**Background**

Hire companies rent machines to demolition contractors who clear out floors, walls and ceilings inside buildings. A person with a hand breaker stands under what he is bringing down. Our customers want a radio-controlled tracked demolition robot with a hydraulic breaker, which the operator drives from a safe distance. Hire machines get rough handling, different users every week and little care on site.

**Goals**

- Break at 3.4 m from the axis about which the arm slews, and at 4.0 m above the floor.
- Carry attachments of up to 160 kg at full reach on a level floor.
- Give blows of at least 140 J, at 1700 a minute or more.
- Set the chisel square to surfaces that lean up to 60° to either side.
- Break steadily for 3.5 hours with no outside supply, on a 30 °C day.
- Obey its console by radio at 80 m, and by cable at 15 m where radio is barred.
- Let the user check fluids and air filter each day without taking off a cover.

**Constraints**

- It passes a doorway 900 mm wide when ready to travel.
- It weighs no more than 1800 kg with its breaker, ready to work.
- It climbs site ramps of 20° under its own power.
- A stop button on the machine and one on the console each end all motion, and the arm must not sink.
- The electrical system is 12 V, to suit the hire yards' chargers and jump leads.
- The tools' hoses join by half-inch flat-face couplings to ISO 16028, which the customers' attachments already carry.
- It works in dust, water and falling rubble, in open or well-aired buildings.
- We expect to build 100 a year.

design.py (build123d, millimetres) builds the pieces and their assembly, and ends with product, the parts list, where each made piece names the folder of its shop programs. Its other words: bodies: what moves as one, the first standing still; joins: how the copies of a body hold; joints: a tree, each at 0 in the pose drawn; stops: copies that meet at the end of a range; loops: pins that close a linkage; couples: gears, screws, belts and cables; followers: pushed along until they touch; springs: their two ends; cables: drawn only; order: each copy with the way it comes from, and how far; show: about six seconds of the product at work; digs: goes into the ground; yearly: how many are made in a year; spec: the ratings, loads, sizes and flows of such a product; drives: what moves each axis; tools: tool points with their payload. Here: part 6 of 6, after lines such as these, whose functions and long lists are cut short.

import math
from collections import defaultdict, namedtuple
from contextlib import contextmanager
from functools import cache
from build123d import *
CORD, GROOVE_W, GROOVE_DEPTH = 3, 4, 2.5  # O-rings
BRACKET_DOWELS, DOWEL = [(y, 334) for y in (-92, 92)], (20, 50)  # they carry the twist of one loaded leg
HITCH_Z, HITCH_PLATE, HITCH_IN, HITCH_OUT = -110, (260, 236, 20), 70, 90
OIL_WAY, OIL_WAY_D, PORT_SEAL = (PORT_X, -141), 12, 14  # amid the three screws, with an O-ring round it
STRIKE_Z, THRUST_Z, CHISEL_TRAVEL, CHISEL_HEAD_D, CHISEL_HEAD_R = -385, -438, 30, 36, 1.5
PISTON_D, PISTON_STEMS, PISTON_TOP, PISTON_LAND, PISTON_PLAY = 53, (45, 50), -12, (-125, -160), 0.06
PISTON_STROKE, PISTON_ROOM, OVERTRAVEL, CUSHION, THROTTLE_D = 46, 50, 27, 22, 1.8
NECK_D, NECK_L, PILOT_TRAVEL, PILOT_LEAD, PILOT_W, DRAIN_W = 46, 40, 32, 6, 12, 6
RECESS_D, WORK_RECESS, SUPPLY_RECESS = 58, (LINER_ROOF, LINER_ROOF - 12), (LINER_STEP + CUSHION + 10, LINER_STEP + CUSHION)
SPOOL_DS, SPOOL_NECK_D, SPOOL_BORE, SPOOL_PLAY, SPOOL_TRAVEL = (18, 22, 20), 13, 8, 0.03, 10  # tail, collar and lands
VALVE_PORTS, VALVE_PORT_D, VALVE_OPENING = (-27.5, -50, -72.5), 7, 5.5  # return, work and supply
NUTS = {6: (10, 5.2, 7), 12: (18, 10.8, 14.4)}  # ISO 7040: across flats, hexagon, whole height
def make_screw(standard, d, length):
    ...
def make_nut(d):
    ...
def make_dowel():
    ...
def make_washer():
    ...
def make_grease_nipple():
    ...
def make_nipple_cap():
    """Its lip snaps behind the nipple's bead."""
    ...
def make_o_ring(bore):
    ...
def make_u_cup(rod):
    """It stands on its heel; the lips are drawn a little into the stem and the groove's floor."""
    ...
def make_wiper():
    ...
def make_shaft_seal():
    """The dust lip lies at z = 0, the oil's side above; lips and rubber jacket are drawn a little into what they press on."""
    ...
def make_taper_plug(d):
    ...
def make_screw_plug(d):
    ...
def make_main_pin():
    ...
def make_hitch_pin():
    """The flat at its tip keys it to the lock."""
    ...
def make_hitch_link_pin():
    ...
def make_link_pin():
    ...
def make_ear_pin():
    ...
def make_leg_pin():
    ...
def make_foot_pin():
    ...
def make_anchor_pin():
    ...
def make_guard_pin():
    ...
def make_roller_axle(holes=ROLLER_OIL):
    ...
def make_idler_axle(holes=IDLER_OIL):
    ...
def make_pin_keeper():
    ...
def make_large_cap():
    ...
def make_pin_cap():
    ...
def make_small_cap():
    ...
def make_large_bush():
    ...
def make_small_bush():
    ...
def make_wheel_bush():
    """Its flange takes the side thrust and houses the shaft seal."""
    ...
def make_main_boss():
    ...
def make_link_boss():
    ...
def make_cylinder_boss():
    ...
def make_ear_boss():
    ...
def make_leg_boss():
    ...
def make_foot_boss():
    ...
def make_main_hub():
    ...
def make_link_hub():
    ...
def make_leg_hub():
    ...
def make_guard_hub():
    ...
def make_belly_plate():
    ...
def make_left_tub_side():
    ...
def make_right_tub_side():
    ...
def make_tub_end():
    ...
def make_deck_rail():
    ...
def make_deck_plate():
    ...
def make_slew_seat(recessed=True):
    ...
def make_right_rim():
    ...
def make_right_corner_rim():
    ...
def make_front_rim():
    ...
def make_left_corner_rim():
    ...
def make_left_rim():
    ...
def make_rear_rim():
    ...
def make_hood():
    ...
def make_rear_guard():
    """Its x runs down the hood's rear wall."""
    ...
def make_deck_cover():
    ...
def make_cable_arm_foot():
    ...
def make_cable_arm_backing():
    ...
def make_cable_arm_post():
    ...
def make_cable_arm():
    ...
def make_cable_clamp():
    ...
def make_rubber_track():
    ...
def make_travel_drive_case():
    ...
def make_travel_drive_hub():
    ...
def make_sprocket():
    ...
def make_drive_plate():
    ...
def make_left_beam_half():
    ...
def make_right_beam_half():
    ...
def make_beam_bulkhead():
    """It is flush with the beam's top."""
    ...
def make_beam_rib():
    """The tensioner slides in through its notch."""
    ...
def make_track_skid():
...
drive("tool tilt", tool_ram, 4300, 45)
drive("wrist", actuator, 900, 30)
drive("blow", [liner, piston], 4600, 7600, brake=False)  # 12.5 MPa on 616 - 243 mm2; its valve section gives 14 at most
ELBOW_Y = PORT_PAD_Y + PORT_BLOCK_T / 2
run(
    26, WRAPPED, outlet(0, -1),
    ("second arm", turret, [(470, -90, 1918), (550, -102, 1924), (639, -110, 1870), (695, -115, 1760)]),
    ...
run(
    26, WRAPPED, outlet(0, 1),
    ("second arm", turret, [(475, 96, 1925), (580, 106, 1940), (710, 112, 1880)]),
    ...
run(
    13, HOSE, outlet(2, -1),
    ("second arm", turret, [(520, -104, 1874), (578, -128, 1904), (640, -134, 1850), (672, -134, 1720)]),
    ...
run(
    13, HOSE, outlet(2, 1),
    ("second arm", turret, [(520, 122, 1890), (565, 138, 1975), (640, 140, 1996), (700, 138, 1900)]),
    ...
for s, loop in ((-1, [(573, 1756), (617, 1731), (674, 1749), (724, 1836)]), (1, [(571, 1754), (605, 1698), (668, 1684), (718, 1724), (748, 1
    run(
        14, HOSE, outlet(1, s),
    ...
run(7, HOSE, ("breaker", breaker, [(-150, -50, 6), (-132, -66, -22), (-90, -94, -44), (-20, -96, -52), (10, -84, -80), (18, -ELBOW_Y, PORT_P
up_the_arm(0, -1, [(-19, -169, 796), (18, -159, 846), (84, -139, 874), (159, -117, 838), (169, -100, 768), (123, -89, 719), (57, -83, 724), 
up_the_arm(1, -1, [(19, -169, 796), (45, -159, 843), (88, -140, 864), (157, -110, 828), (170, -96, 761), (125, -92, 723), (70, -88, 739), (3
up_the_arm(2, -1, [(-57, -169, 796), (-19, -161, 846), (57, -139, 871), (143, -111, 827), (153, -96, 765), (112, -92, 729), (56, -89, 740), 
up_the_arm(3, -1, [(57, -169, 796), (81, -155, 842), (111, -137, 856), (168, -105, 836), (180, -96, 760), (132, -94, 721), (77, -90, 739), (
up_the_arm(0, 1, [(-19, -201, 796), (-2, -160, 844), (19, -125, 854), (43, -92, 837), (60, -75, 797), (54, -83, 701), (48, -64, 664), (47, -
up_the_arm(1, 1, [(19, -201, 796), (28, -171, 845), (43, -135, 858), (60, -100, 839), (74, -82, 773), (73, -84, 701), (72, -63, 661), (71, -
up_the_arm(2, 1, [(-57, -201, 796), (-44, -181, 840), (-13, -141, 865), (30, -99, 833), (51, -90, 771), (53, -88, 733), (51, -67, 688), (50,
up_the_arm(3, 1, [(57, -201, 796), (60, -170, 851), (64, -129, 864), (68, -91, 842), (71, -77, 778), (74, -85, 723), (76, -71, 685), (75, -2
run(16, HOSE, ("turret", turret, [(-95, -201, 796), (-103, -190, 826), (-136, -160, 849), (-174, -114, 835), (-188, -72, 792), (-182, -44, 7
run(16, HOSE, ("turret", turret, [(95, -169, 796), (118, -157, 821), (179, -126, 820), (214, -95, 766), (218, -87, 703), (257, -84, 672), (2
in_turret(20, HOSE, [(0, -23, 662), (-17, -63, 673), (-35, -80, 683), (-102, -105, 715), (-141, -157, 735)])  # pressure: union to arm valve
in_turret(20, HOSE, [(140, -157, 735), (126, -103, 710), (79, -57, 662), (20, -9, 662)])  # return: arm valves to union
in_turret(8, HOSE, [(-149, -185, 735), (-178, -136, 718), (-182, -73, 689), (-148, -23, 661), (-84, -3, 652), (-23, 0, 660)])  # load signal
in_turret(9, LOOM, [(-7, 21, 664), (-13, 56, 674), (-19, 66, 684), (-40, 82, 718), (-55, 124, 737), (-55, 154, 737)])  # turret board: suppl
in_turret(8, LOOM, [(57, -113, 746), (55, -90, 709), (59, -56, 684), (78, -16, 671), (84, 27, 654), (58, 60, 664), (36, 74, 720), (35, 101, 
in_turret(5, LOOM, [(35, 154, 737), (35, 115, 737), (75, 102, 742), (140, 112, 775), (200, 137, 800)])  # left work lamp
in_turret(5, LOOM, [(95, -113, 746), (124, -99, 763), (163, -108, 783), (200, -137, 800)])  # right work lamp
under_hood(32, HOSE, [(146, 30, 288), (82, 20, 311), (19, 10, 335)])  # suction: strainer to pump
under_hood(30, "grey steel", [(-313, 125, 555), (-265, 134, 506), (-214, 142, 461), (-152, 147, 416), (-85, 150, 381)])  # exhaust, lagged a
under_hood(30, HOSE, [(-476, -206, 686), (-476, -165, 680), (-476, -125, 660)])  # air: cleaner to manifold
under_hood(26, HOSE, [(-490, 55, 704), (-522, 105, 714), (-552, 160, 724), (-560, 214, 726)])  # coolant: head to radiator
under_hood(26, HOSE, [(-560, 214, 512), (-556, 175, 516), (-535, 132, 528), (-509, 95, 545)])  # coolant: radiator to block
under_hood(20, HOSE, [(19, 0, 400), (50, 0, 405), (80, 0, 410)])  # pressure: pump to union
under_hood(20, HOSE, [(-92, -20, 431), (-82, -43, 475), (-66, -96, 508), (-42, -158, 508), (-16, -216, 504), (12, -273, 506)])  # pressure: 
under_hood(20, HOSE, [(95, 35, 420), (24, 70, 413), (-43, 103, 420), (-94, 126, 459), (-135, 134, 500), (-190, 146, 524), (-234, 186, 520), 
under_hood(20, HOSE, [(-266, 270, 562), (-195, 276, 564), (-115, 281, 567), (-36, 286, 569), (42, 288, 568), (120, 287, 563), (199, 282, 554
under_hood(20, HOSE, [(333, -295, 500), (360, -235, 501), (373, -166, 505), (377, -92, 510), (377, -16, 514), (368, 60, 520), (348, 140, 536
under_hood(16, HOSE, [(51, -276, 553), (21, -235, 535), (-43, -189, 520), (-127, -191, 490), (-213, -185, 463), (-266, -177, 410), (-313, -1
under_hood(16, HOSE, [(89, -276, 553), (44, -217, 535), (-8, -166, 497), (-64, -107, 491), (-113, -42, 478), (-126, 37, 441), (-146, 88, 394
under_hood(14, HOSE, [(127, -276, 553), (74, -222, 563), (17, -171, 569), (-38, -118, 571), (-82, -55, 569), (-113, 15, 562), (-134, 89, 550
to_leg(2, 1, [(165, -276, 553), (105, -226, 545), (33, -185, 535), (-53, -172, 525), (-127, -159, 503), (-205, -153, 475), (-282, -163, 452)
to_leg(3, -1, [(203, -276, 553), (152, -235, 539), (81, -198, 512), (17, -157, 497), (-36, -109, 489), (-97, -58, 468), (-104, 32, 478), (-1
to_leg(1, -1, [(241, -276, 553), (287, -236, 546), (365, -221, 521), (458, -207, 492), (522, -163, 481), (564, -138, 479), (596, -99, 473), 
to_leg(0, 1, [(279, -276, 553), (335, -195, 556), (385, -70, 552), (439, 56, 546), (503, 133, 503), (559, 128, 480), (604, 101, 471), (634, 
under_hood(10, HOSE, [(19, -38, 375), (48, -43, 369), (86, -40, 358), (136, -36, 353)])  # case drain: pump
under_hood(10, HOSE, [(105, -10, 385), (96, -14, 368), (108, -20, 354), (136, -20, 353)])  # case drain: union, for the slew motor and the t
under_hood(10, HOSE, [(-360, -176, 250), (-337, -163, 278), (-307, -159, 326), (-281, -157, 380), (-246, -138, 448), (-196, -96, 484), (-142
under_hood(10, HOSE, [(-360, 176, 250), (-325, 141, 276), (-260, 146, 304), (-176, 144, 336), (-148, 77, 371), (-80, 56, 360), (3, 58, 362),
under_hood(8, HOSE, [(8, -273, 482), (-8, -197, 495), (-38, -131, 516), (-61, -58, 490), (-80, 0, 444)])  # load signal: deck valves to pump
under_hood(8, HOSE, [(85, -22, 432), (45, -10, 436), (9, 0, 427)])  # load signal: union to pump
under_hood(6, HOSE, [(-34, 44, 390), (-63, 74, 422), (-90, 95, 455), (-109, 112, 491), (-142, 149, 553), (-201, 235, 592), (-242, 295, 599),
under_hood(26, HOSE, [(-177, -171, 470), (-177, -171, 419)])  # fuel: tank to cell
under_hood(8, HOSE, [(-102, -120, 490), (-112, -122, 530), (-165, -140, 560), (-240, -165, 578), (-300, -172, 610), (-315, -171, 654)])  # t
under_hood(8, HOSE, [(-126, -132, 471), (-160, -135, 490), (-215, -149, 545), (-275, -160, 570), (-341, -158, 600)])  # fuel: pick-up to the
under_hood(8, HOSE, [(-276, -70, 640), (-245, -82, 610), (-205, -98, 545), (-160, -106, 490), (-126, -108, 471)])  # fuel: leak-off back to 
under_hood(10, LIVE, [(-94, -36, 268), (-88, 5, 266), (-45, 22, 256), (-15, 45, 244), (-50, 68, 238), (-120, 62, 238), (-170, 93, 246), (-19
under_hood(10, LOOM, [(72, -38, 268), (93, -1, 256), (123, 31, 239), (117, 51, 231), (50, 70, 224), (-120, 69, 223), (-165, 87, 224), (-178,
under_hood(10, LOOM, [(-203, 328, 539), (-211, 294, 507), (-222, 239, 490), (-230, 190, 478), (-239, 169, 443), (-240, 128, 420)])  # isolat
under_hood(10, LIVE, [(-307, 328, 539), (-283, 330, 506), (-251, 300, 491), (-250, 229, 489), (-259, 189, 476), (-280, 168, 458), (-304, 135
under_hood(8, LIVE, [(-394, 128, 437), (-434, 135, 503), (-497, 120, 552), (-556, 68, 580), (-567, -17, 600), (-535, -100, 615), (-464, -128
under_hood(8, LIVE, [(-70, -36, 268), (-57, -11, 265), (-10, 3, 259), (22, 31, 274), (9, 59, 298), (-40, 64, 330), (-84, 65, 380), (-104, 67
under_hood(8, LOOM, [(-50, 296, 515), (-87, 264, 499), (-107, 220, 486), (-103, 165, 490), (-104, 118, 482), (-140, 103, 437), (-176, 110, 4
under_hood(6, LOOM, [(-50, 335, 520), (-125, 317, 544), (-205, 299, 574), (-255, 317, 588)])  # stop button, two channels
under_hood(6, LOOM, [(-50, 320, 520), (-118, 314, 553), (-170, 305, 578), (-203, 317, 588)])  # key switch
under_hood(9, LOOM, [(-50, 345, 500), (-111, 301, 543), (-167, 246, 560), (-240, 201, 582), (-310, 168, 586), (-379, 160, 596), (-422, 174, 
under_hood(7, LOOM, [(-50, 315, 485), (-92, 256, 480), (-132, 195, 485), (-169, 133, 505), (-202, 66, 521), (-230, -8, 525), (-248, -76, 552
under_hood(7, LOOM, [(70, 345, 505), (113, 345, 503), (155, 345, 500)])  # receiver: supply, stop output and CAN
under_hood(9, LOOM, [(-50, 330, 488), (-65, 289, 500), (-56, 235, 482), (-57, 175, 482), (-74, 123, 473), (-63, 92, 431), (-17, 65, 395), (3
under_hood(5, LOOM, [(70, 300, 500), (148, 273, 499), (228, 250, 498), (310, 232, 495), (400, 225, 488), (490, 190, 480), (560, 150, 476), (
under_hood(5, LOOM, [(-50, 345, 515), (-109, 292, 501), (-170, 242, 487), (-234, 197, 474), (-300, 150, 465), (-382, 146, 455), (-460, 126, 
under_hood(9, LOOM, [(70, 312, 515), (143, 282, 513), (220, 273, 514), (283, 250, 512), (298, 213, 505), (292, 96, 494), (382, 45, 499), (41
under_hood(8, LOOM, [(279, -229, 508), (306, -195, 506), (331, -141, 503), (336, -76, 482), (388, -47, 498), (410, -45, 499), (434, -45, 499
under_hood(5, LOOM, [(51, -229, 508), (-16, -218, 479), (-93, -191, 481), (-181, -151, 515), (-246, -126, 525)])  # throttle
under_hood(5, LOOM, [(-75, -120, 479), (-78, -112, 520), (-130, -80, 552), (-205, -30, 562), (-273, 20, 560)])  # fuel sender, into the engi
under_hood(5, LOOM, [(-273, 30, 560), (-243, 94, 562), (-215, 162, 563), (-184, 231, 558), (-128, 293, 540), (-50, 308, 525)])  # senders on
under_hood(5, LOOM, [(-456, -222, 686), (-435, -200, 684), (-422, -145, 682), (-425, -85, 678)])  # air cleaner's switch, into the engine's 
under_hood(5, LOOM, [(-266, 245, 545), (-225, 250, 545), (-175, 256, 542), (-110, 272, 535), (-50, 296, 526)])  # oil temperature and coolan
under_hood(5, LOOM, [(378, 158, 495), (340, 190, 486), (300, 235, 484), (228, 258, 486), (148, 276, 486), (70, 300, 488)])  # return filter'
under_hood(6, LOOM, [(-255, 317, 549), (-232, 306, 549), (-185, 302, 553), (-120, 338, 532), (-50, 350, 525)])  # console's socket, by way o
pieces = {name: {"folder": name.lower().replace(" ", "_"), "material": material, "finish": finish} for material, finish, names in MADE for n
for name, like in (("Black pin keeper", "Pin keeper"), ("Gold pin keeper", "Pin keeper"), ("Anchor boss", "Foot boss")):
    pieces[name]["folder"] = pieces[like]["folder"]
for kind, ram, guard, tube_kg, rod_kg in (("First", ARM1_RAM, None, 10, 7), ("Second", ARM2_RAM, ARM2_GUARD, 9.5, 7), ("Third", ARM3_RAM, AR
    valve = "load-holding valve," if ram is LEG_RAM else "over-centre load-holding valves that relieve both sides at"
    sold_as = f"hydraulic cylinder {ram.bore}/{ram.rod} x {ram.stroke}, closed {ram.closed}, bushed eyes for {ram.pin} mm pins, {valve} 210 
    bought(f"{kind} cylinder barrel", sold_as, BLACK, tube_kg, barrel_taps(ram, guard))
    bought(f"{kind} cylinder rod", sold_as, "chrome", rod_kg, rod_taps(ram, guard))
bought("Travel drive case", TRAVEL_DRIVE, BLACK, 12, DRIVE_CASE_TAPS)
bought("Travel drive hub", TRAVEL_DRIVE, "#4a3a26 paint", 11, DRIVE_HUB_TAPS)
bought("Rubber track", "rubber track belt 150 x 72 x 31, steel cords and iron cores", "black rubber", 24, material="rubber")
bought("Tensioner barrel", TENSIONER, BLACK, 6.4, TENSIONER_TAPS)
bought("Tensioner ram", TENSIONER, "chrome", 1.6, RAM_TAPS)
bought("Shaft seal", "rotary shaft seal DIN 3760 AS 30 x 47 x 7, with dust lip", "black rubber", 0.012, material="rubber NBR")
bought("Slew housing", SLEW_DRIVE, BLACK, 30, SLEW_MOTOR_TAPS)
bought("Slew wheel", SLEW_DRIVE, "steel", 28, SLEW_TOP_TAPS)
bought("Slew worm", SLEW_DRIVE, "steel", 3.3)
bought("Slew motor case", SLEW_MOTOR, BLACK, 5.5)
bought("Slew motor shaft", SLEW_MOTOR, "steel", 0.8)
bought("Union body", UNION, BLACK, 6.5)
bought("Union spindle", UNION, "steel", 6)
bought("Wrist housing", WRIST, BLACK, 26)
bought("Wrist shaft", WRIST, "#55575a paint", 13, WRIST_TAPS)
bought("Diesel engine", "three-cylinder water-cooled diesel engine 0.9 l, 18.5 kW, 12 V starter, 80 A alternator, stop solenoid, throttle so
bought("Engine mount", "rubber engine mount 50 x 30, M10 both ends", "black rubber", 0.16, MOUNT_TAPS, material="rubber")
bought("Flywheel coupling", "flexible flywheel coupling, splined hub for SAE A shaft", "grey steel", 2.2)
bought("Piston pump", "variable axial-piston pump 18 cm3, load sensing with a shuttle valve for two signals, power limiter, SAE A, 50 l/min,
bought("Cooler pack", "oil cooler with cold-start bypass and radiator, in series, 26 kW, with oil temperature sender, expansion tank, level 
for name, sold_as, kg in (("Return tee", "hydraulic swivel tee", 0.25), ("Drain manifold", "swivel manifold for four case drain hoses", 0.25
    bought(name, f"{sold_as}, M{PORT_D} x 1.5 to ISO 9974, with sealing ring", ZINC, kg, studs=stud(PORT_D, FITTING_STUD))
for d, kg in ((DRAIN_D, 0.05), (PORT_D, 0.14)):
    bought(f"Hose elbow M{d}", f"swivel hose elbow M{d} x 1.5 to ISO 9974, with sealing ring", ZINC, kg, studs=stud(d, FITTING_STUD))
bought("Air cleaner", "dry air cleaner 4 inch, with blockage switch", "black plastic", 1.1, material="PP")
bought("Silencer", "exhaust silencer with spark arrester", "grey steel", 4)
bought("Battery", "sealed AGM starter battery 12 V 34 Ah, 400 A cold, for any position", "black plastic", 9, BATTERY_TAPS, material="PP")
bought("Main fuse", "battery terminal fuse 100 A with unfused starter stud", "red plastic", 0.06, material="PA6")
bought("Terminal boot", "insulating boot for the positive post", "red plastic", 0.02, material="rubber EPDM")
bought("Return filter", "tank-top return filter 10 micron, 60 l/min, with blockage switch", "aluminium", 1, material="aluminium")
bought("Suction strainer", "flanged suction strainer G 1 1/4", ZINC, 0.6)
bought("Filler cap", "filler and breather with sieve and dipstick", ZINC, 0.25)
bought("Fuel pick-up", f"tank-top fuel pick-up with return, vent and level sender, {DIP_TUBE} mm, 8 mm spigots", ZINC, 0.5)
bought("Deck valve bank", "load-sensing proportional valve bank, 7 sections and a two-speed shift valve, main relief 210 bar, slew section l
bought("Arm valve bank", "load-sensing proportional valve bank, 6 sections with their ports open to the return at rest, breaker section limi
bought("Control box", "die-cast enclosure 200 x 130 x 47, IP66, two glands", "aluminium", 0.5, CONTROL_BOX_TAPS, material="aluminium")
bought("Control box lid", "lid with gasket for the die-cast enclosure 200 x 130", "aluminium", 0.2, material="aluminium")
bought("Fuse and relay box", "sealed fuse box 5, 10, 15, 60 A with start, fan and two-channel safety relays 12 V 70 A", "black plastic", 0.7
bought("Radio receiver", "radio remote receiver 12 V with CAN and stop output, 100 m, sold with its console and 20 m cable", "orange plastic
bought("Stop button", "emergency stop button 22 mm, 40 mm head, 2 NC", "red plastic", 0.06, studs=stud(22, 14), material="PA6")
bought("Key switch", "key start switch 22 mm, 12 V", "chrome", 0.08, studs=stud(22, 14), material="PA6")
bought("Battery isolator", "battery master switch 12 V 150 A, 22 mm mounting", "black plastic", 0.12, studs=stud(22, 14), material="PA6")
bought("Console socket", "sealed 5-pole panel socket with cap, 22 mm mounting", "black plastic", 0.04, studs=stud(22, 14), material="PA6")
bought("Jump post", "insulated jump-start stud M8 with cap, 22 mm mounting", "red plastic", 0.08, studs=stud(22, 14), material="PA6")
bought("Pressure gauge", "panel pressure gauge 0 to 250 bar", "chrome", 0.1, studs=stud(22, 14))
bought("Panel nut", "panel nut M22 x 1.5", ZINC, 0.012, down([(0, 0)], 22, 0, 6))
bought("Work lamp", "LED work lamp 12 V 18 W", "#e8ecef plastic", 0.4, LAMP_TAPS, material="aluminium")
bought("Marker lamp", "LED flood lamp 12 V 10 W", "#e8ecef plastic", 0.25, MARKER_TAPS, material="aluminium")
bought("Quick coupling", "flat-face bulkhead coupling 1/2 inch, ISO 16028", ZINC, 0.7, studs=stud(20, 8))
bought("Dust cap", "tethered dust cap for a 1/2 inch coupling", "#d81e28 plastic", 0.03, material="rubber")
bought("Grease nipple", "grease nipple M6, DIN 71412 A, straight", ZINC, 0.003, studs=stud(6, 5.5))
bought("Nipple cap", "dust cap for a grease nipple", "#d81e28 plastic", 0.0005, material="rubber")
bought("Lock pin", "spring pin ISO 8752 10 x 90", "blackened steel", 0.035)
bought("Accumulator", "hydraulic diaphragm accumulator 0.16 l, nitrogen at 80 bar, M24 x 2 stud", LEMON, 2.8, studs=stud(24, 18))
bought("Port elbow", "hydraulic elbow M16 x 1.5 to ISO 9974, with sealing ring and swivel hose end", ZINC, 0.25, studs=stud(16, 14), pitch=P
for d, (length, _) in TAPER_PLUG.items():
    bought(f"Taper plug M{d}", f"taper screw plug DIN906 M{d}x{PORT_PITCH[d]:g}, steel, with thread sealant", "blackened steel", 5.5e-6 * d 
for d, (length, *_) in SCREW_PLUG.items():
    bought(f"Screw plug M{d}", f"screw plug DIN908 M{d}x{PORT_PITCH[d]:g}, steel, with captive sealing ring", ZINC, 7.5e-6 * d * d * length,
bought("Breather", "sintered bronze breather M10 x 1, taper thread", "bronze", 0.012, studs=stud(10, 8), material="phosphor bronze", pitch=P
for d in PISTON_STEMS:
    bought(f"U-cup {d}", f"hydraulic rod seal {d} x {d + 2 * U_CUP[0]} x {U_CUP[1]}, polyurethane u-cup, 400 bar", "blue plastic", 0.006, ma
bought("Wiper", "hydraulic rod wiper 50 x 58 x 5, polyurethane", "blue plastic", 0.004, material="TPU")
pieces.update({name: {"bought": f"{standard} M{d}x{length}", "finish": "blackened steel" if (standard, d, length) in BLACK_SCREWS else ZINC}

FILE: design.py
pieces.update({name: {"bought": f"ORING {name.split()[1]}x{CORD}", "material": "rubber NBR", "finish": "black rubber"} for name in places if name.startswith("O-ring")})
pieces["Washer"] = {"bought": "ISO7089 M6"}
pieces.update({f"Nut M{d}": {"bought": f"ISO7040 M{d}"} for d in NUTS})
pieces["Dowel"] = {"bought": f"ISO2338 {DOWEL[0]}x{DOWEL[1]}"}


def copies(name, piece):
    return [at * piece for at in places[name]]


if __name__ == "__main__":
    assembly = Compound(children=[
        *copies("Belly plate", make_belly_plate()),  # Belly plate
        *copies("Left tub side", make_left_tub_side()),  # Left tub side
        *copies("Right tub side", make_right_tub_side()),  # Right tub side
        *copies("Heat shield", make_heat_shield()),  # Heat shield
        *copies("Tub end", make_tub_end()),  # Tub end
        *copies("Dowel", make_dowel()),  # Dowel
        *copies("Drive plate", make_drive_plate()),  # Drive plate
        *copies("Deck rail", make_deck_rail()),  # Deck rail
        *copies("Left beam half", make_left_beam_half()),  # Left beam half
        *copies("Right beam half", make_right_beam_half()),  # Right beam half
        *copies("Beam bulkhead", make_beam_bulkhead()),  # Beam bulkhead
        *copies("Beam rib", make_beam_rib()),  # Beam rib
        *copies("Track skid", make_track_skid()),  # Track skid
        *copies("Black pin keeper", make_pin_keeper()),  # Black pin keeper
        *copies("Slideway", make_slideway()),  # Slideway
        *copies("Track roller", make_track_roller()),  # Track roller
        *copies("Wheel bush", make_wheel_bush()),  # Wheel bush
        *copies("Shaft seal", make_shaft_seal()),  # Shaft seal
        *copies("Roller axle", make_roller_axle()),  # Roller axle
        *copies("Pin cap", make_pin_cap()),  # Pin cap
        *copies("Button screw M10x20", make_screw("ISO7380", 10, 20)),  # Button screw M10x20
        *copies("Taper plug M10", make_taper_plug(10)),  # Taper plug M10
        *copies("Idler yoke", make_idler_yoke()),  # Idler yoke
        *copies("Idler fork", make_idler_fork()),  # Idler fork
        *copies("Tensioner barrel", make_tensioner_barrel()),  # Tensioner barrel
        *copies("Tensioner ram", make_tensioner_ram()),  # Tensioner ram
        *copies("Cap screw M10x25", make_screw("ISO4762", 10, 25)),  # Cap screw M10x25
        *copies("Idler", make_idler()),  # Idler
        *copies("Idler axle", make_idler_axle()),  # Idler axle
        *copies("Travel drive case", make_travel_drive_case()),  # Travel drive case
        *copies("Travel drive hub", make_travel_drive_hub()),  # Travel drive hub
        *copies("Sprocket", make_sprocket()),  # Sprocket
        *copies("Cap screw M10x35", make_screw("ISO4762", 10, 35)),  # Cap screw M10x35
        *copies("Rubber track", make_rubber_track()),  # Rubber track
        *copies("Oil tank trough", make_oil_tank_trough()),  # Oil tank trough
        *copies("Oil tank front", make_oil_tank_front()),  # Oil tank front
        *copies("Oil tank back", make_oil_tank_back()),  # Oil tank back
        *copies("Oil tank lid", make_oil_tank_lid()),  # Oil tank lid
        *copies("Tank foot", make_tank_foot()),  # Tank foot
        *copies("Tank flange", make_tank_flange()),  # Tank flange
        *copies("Drain boss", make_drain_boss()),  # Drain boss
        *copies("Port boss", make_port_boss()),  # Port boss
        *copies("Drain manifold", make_drain_manifold()),  # Drain manifold
        *copies("Sight glass", make_sight_glass()),  # Sight glass
        *copies("Screw plug M14", make_screw_plug(14)),  # Screw plug M14
        *copies("O-ring 60", make_o_ring(60)),  # O-ring 60
        *copies("Suction strainer", make_suction_strainer()),  # Suction strainer
        *copies("Cap screw M6x16", make_screw("ISO4762", 6, 16)),  # Cap screw M6x16
        *copies("Hexagon bolt M10x30", make_screw("ISO4017", 10, 30)),  # Hexagon bolt M10x30
        *copies("Diesel engine", make_diesel_engine()),  # Diesel engine
        *copies("Flywheel coupling", make_flywheel_coupling()),  # Flywheel coupling
        *copies("Cap screw M8x20", make_screw("ISO4762", 8, 20)),  # Cap screw M8x20
        *copies("Pump plate", make_pump_plate()),  # Pump plate
        *copies("Piston pump", make_piston_pump()),  # Piston pump
        *copies("Engine mount", make_engine_mount()),  # Engine mount
        *copies("Hexagon bolt M10x20", make_screw("ISO4017", 10, 20)),  # Hexagon bolt M10x20
        *copies("Silencer", make_silencer()),  # Silencer
        *copies("Cap screw M8x16", make_screw("ISO4762", 8, 16)),  # Cap screw M8x16
        *copies("Fuel cell trough", make_fuel_cell_trough()),  # Fuel cell trough
        *copies("Fuel cell front", make_fuel_cell_front()),  # Fuel cell front
        *copies("Fuel cell back", make_fuel_cell_back()),  # Fuel cell back
        *copies("Fuel cell lid", make_fuel_cell_lid()),  # Fuel cell lid
        *copies("Hose elbow M22", make_hose_elbow(22)),  # Hose elbow M22
        *copies("Deck plate", make_deck_plate()),  # Deck plate

        *copies("Slew seat", make_slew_seat()),  # Slew seat
        *copies("Right rim", make_right_rim()),  # Right rim
        *copies("Right corner rim", make_right_corner_rim()),  # Right corner rim
        *copies("Front rim", make_front_rim()),  # Front rim
        *copies("Left corner rim", make_left_corner_rim()),  # Left corner rim
        *copies("Left rim", make_left_rim()),  # Left rim
        *copies("Rear rim", make_rear_rim()),  # Rear rim
        *copies("Union body", make_union_body()),  # Union body
        *copies("Union spindle", make_union_spindle()),  # Union spindle
        *copies("Slew housing", make_slew_housing()),  # Slew housing
        *copies("Slew wheel", make_slew_wheel()),  # Slew wheel
        *copies("Slew worm", make_slew_worm()),  # Slew worm
        *copies("Cap screw M12x110", make_screw("ISO4762", 12, 110)),  # Cap screw M12x110
        *copies("Slew motor case", make_slew_motor_case()),  # Slew motor case
        *copies("Slew motor shaft", make_slew_motor_shaft()),  # Slew motor shaft
        *copies("Cap screw M10x30", make_screw("ISO4762", 10, 30)),  # Cap screw M10x30
        *copies("Fuel tank trough", make_fuel_tank_trough()),  # Fuel tank trough
        *copies("Fuel tank side", make_fuel_tank_side()),  # Fuel tank side
        *copies("Fuel tank inner side", make_fuel_tank_inner_side()),  # Fuel tank inner side
        *copies("Fuel tank lid", make_fuel_tank_lid()),  # Fuel tank lid
        *copies("Hose elbow M14", make_hose_elbow(14)),  # Hose elbow M14
        *copies("Filler cap", make_filler_cap()),  # Filler cap
        *copies("Fuel pick-up", make_fuel_pick_up()),  # Fuel pick-up
        *copies("Hexagon bolt M12x35", make_screw("ISO4017", 12, 35)),  # Hexagon bolt M12x35
        *copies("Cap screw M12x40", make_screw("ISO4762", 12, 40)),  # Cap screw M12x40
        *copies("Return filter", make_return_filter()),  # Return filter
        *copies("Air cleaner", make_air_cleaner()),  # Air cleaner
        *copies("Cap screw M10x16", make_screw("ISO4762", 10, 16)),  # Cap screw M10x16
        *copies("Deck valve bank", make_deck_valve_bank()),  # Deck valve bank
        *copies("Cap screw M8x60", make_screw("ISO4762", 8, 60)),  # Cap screw M8x60
        *copies("Fuse and relay box", make_fuse_and_relay_box()),  # Fuse and relay box
        *copies("Cap screw M6x12", make_screw("ISO4762", 6, 12)),  # Cap screw M6x12
        *copies("Radio receiver", make_radio_receiver()),  # Radio receiver
        *copies("Control box", make_control_box()),  # Control box
        *copies("Valve driver board", make_valve_driver_board()),  # Valve driver board
        *copies("Cap screw M3x8", make_screw("ISO4762", 3, 8)),  # Cap screw M3x8
        *copies("Control box lid", make_control_box_lid()),  # Control box lid
        *copies("Cap screw M4x12", make_screw("ISO4762", 4, 12)),  # Cap screw M4x12
        *copies("Service panel", make_service_panel()),  # Service panel
        *copies("Stop button", make_stop_button()),  # Stop button
        *copies("Panel nut", make_panel_nut()),  # Panel nut
        *copies("Key switch", make_key_switch()),  # Key switch
        *copies("Pressure gauge", make_pressure_gauge()),  # Pressure gauge
        *copies("Battery isolator", make_battery_isolator()),  # Battery isolator
        *copies("Console socket", make_console_socket()),  # Console socket
        *copies("Jump post", make_jump_post()),  # Jump post
        *copies("Cooler pack", make_cooler_pack()),  # Cooler pack
        *copies("Return tee", make_return_tee()),  # Return tee
        *copies("Bracket back", make_bracket_back()),  # Bracket back
        *copies("Bracket spacer", make_bracket_spacer()),  # Bracket spacer
        *copies("Bracket floor", make_bracket_floor()),  # Bracket floor
        *copies("Spring lug", make_spring_lug()),  # Spring lug
        *copies("Bracket face", make_bracket_face()),  # Bracket face
        *copies("Leg hub", make_leg_hub()),  # Leg hub
        *copies("Guard hub", make_guard_hub()),  # Guard hub
        *copies("Anchor boss", make_foot_boss()),  # Anchor boss
        *copies("Small bush", make_small_bush()),  # Small bush
        *copies("Grease nipple", make_grease_nipple()),  # Grease nipple
        *copies("Nipple cap", make_nipple_cap()),  # Nipple cap
        *copies("Leg cylinder barrel", make_leg_cylinder_barrel()),  # Leg cylinder barrel
        *copies("Leg cylinder rod", make_leg_cylinder_rod()),  # Leg cylinder rod
        *copies("Anchor pin", make_anchor_pin()),  # Anchor pin
        *copies("Left leg half", make_left_leg_half()),  # Left leg half
        *copies("Right leg half", make_right_leg_half()),  # Right leg half
        *copies("Leg belly", make_leg_belly()),  # Leg belly
        *copies("Leg boss", make_leg_boss()),  # Leg boss
        *copies("Pin keeper", make_pin_keeper()),  # Pin keeper
        *copies("Foot boss", make_foot_boss()),  # Foot boss
        *copies("Leg pin", make_leg_pin()),  # Leg pin
        *copies("Foot pad", make_foot_pad()),  # Foot pad
        *copies("Foot lug", make_foot_lug()),  # Foot lug
        *copies("Foot pin", make_foot_pin()),  # Foot pin
        *copies("Leg guard back", make_leg_guard_back()),  # Leg guard back
        *copies("Leg guard side", make_leg_guard_side()),  # Leg guard side
        *copies("Guard lug", make_guard_lug()),  # Guard lug
        *copies("Guard pin", make_guard_pin()),  # Guard pin
        *copies("Small cap", make_small_cap()),  # Small cap
        *copies("Button screw M6x16", make_screw("ISO7380", 6, 16)),  # Button screw M6x16
        *copies("Guard spring", make_guard_spring()),  # Guard spring
        *copies("Cap screw M16x65", make_screw("ISO4762", 16, 65)),  # Cap screw M16x65
        *copies("Grille", make_grille()),  # Grille
        *copies("Marker lamp", make_marker_lamp()),  # Marker lamp
        *copies("Button screw M6x12", make_screw("ISO7380", 6, 12)),  # Button screw M6x12
        *copies("Turret table", make_turret_table()),  # Turret table
        *copies("Turret cheek", make_turret_cheek()),  # Turret cheek
        *copies("Main boss", make_main_boss()),  # Main boss
        *copies("Cylinder boss", make_cylinder_boss()),  # Cylinder boss
        *copies("First cylinder barrel", make_first_cylinder_barrel()),  # First cylinder barrel
        *copies("First cylinder rod", make_first_cylinder_rod()),  # First cylinder rod
        *copies("Link pin", make_link_pin()),  # Link pin
        *copies("First arm side", make_first_arm_side()),  # First arm side
        *copies("First arm front", make_first_arm_front()),  # First arm front
        *copies("First arm back", make_first_arm_back()),  # First arm back
        *copies("Main hub", make_main_hub()),  # Main hub
        *copies("Knee tongue", make_knee_tongue()),  # Knee tongue
        *copies("Ear boss", make_ear_boss()),  # Ear boss
        *copies("Hose hoop", make_hose_hoop()),  # Hose hoop
        *copies("Large bush", make_large_bush()),  # Large bush
        *copies("Main pin", make_main_pin()),  # Main pin
        *copies("Large cap", make_large_cap()),  # Large cap
        *copies("Ear pin", make_ear_pin()),  # Ear pin
        *copies("Second cylinder barrel", make_second_cylinder_barrel()),  # Second cylinder barrel
        *copies("Second cylinder rod", make_second_cylinder_rod()),  # Second cylinder rod
        *copies("Second barrel guard", make_second_barrel_guard()),  # Second barrel guard
        *copies("Button screw M6x8", make_screw("ISO7380", 6, 8)),  # Button screw M6x8
        *copies("Second rod guard", make_second_rod_guard()),  # Second rod guard
        *copies("Second arm side", make_second_arm_side()),  # Second arm side
        *copies("Second arm top", make_second_arm_top()),  # Second arm top
        *copies("Second arm bottom", make_second_arm_bottom()),  # Second arm bottom
        *copies("Stop block", make_stop_block()),  # Stop block
        *copies("Arm fin", make_arm_fin()),  # Arm fin
        *copies("Shield post", make_shield_post()),  # Shield post
        *copies("Coupling bracket", make_coupling_bracket()),  # Coupling bracket
        *copies("Coupling shield", make_coupling_shield()),  # Coupling shield
        *copies("Quick coupling", make_quick_coupling()),  # Quick coupling
        *copies("Dust cap", make_dust_cap()),  # Dust cap
        *copies("Third cylinder barrel", make_third_cylinder_barrel()),  # Third cylinder barrel
        *copies("Third cylinder rod", make_third_cylinder_rod()),  # Third cylinder rod
        *copies("Third barrel guard", make_third_barrel_guard()),  # Third barrel guard
        *copies("Third rod guard", make_third_rod_guard()),  # Third rod guard
        *copies("Third arm side", make_third_arm_side()),  # Third arm side
        *copies("Third arm top", make_third_arm_top()),  # Third arm top
        *copies("Third arm bottom", make_third_arm_bottom()),  # Third arm bottom
        *copies("Link hub", make_link_hub()),  # Link hub
        *copies("Tool cylinder barrel", make_tool_cylinder_barrel()),  # Tool cylinder barrel
        *copies("Tool cylinder rod", make_tool_cylinder_rod()),  # Tool cylinder rod
        *copies("Tool rod guard", make_tool_rod_guard()),  # Tool rod guard
        *copies("Tool barrel guard", make_tool_barrel_guard()),  # Tool barrel guard
        *copies("Rocker", make_rocker()),  # Rocker
        *copies("Link boss", make_link_boss()),  # Link boss
        *copies("Push link web", make_push_link_web()),  # Push link web
        *copies("Hitch plate", make_hitch_plate()),  # Hitch plate
        *copies("Hitch cheek", make_hitch_cheek()),  # Hitch cheek
        *copies("Hitch rear boss", make_hitch_rear_boss()),  # Hitch rear boss
        *copies("Hitch front boss", make_hitch_front_boss()),  # Hitch front boss
        *copies("Gold pin keeper", make_pin_keeper()),  # Gold pin keeper
        *copies("Wrist housing", make_wrist_housing()),  # Wrist housing
        *copies("Wrist shaft", make_wrist_shaft()),  # Wrist shaft
        *copies("Hexagon bolt M12x55", make_screw("ISO4017", 12, 55)),  # Hexagon bolt M12x55
        *copies("Nut M12", make_nut(12)),  # Nut M12
        *copies("Breaker body", make_breaker_body()),  # Breaker body
        *copies("Thrust ring", make_thrust_ring()),  # Thrust ring
        *copies("Tool bush", make_tool_bush()),  # Tool bush
        *copies("Chisel", make_chisel()),  # Chisel
        *copies("Tool retainer", make_tool_retainer()),  # Tool retainer
        *copies("Lock pin", make_lock_pin()),  # Lock pin
        *copies("Taper plug M16", make_taper_plug(16)),  # Taper plug M16
        *copies("Taper plug M20", make_taper_plug(20)),  # Taper plug M20
        *copies("Taper plug M24", make_taper_plug(24)),  # Taper plug M24
        *copies("Breaker liner", make_breaker_liner()),  # Breaker liner
        *copies("O-ring 75", make_o_ring(75)),  # O-ring 75
        *copies("U-cup 50", make_u_cup(50)),  # U-cup 50
        *copies("Wiper", make_wiper()),  # Wiper
        *copies("Breaker piston", make_breaker_piston()),  # Breaker piston
        *copies("Back head", make_back_head()),  # Back head
        *copies("U-cup 45", make_u_cup(45)),  # U-cup 45
        *copies("Breather", make_breather()),  # Breather
        *copies("Valve sleeve", make_valve_sleeve()),  # Valve sleeve
        *copies("Valve spool", make_valve_spool()),  # Valve spool
        *copies("Spool guide", make_spool_guide()),  # Spool guide
        *copies("Screw plug M36", make_screw_plug(36)),  # Screw plug M36
        *copies("O-ring 26", make_o_ring(26)),  # O-ring 26
        *copies("Accumulator", make_accumulator()),  # Accumulator
        *copies("O-ring 14", make_o_ring(14)),  # O-ring 14
        *copies("Left port block", make_left_port_block()),  # Left port block
        *copies("Port elbow", make_port_elbow()),  # Port elbow
        *copies("Button screw M8x35", make_screw("ISO7380", 8, 35)),  # Button screw M8x35
        *copies("Right port block", make_right_port_block()),  # Right port block
        *copies("Breaker plate", make_breaker_plate()),  # Breaker plate
        *copies("Wrist cheek", make_wrist_cheek()),  # Wrist cheek
        *copies("Wrist rib", make_wrist_rib()),  # Wrist rib
        *copies("Lashing eye", make_lashing_eye()),  # Lashing eye
        *copies("Hexagon bolt M12x45", make_screw("ISO4017", 12, 45)),  # Hexagon bolt M12x45
        *copies("Wrist shim", make_wrist_shim()),  # Wrist shim
        *copies("Centring bush", make_centring_bush()),  # Centring bush
        *copies("Button screw M10x35", make_screw("ISO7380", 10, 35)),  # Button screw M10x35
        *copies("Hitch link pin", make_hitch_link_pin()),  # Hitch link pin
        *copies("Hitch pin", make_hitch_pin()),  # Hitch pin
        *copies("Lock spacer", make_lock_spacer()),  # Lock spacer
        *copies("Hitch lock", make_hitch_lock()),  # Hitch lock
        *copies("Skirt nose", make_skirt_nose()),  # Skirt nose
        *copies("Washer", make_washer()),  # Washer
        *copies("Left skirt", make_left_skirt()),  # Left skirt
        *copies("Skirt strap", make_skirt_strap()),  # Skirt strap
        *copies("Shelf post", make_shelf_post()),  # Shelf post
        *copies("Left shelf", make_left_shelf()),  # Left shelf
        *copies("Lamp post", make_lamp_post()),  # Lamp post
        *copies("Work lamp", make_work_lamp()),  # Work lamp
        *copies("Cap screw M8x80", make_screw("ISO4762", 8, 80)),  # Cap screw M8x80
        *copies("Cap screw M8x100", make_screw("ISO4762", 8, 100)),  # Cap screw M8x100
        *copies("Right skirt", make_right_skirt()),  # Right skirt
        *copies("Right shelf", make_right_shelf()),  # Right shelf
        *copies("Riser", make_riser()),  # Riser
        *copies("Arm valve bank", make_arm_valve_bank()),  # Arm valve bank
        *copies("Cap screw M8x70", make_screw("ISO4762", 8, 70)),  # Cap screw M8x70
        *copies("Cap screw M6x20", make_screw("ISO4762", 6, 20)),  # Cap screw M6x20
        *copies("Left turret cover", make_left_turret_cover()),  # Left turret cover
        *copies("Right turret cover", make_right_turret_cover()),  # Right turret cover
        *copies("Battery tray", make_battery_tray()),  # Battery tray
        *copies("Battery frame", make_battery_frame()),  # Battery frame
        *copies("Battery", make_battery()),  # Battery
        *copies("Battery strap", make_battery_strap()),  # Battery strap
        *copies("Cap screw M8x12", make_screw("ISO4762", 8, 12)),  # Cap screw M8x12
        *copies("Main fuse", make_main_fuse()),  # Main fuse
        *copies("Terminal boot", make_terminal_boot()),  # Terminal boot
        *copies("Cap screw M6x8", make_screw("ISO4762", 6, 8)),  # Cap screw M6x8
        *copies("Deck cover", make_deck_cover()),  # Deck cover
        *copies("Hood", make_hood()),  # Hood
        *copies("Rear guard", make_rear_guard()),  # Rear guard
        *copies("Cable arm foot", make_cable_arm_foot()),  # Cable arm foot
        *copies("Cable arm post", make_cable_arm_post()),  # Cable arm post
        *copies("Cable arm", make_cable_arm()),  # Cable arm
        *copies("Cable clamp", make_cable_clamp()),  # Cable clamp
        *copies("Button screw M6x20", make_screw("ISO7380", 6, 20)),  # Button screw M6x20
        *copies("Nut M6", make_nut(6)),  # Nut M6
        *copies("Cable arm backing", make_cable_arm_backing()),  # Cable arm backing
    ])

BLOW = [({"blow": PILOT_TRAVEL}, 0.05), ({"blow": PISTON_STROKE, "spool": SPOOL_TRAVEL}, 0.03), ({"blow": PILOT_LEAD}, 0.05), ({"blow": 0, "spool": 0}, 0.03)]
STROKES = [{"move": move, "seconds": seconds} for _ in range(4) for move, seconds in BLOW]
BLOWS = [{"move": {"chisel": CHISEL_TRAVEL}, "seconds": 0.15}, *STROKES, {"move": {"chisel": 0}, "seconds": 0.15}]
# The spool opens the room over the piston's land to the supply, or to the return
SUPPLY, RETURN = (point(breaker, OIL_WAY[0], s * ELBOW_Y, OIL_WAY[1]) for s in (-1, 1))
OVER_LAND = point(breaker, (PISTON_STEMS[0] + RECESS_D) / 4, 0, sum(WORK_RECESS) / 2)
FLOWS = [
    {"of": "hydraulic oil", "bar": 125, "in": SUPPLY, "out": OVER_LAND, "open": {"spool": SPOOL_TRAVEL}, "shut": {"spool": 0}, "bore": VALVE_PORT_D},
    {"of": "hydraulic oil", "bar": 10, "in": OVER_LAND, "out": RETURN, "open": {"spool": 0}, "shut": {"spool": SPOOL_TRAVEL}, "bore": VALVE_PORT_D},
]

product = {
    "name": "Remote demolition robot with breaker",
    "yearly": 100,
    "pieces": pieces,
    "bodies": dict(bodies),
    "joins": joins,
    "joints": joints,
    "stops": stops,
    "loops": loops,
    "couples": couples,
    "followers": followers,
    "springs": springs,
    "drives": drives,
    "tools": [{"on": "Hitch plate-1", "at": point(on_axis, z=HITCH_Z - HITCH_PLATE[2]), "payload_kg": 160}],
    # 12 V from the battery (34 Ah) and the alternator (80 A), with the isolator in the minus lead. Starter and jump post
    # have their own lead; the fuse box, behind the 100 A fuse on the battery's post, feeds the rest:
    #   logic, 5 A: receiver and both boards' controllers, which talk by CAN, in the turret by way of the slip ring. The deck board
    #     reads oil pressure, coolant and oil temperature, the fuel's reserve and engine speed, and the switches for the engine's oil,
    #     the coolant's level, water in the fuel and blocked air and oil filters. The console shows them, so that the daily checks need
    #     no cover off; over 80 deg C in the oil or 108 in the coolant the board throttles the breaker's flow
    #   valves, 15 A for each board, behind the safety relay. Each board has 16 high-side outputs of 1.5 A, and measures the current
    #     that comes back from each pair: on the deck 14 coils (tracks, slew, four legs), the two-speed valve and the throttle,
    #     in the turret 12 coils (four arm cylinders, wrist, breaker) and the two work lamps
    #   fan, 60 A; lamps on the brackets, 10 A
    # A coil's wire that chafes to the frame gives the coil no current. The stop button, the receiver's stop output and the deck
    # board (on a current that wasn't asked for, or silence from the turret) each drop the relay: the valves centre, the holding
    # valves and the tracks' spring brakes close, and the stop solenoid cuts the fuel. The joints have no encoders.
    "cables": cables,
    "order": benches[0],
    "digs": ["Chisel-1"],
    "show": [
        {"move": {"slew": 35, "second arm": 15, "third arm": 25, "tool tilt": -35, "wrist": 30}, "seconds": 1.4},
        {"move": {"first arm": -40, "second arm": 20, "third arm": 18, "tool tilt": 0, "wrist": 0}, "seconds": 1.4},
        *BLOWS,
        {"move": {"slew": -25, "first arm": -25, "second arm": 35, "third arm": 30, "tool tilt": 45, "wrist": -40}, "seconds": 1.6},
        *BLOWS,
        {"move": {"slew": 0, "first arm": 0, "second arm": 0, "third arm": 0, "tool tilt": 0, "wrist": 0}, "seconds": 1.4},
    ],
    "spec": {"grams": 1635000, "volts": 12, "flows": FLOWS},
}
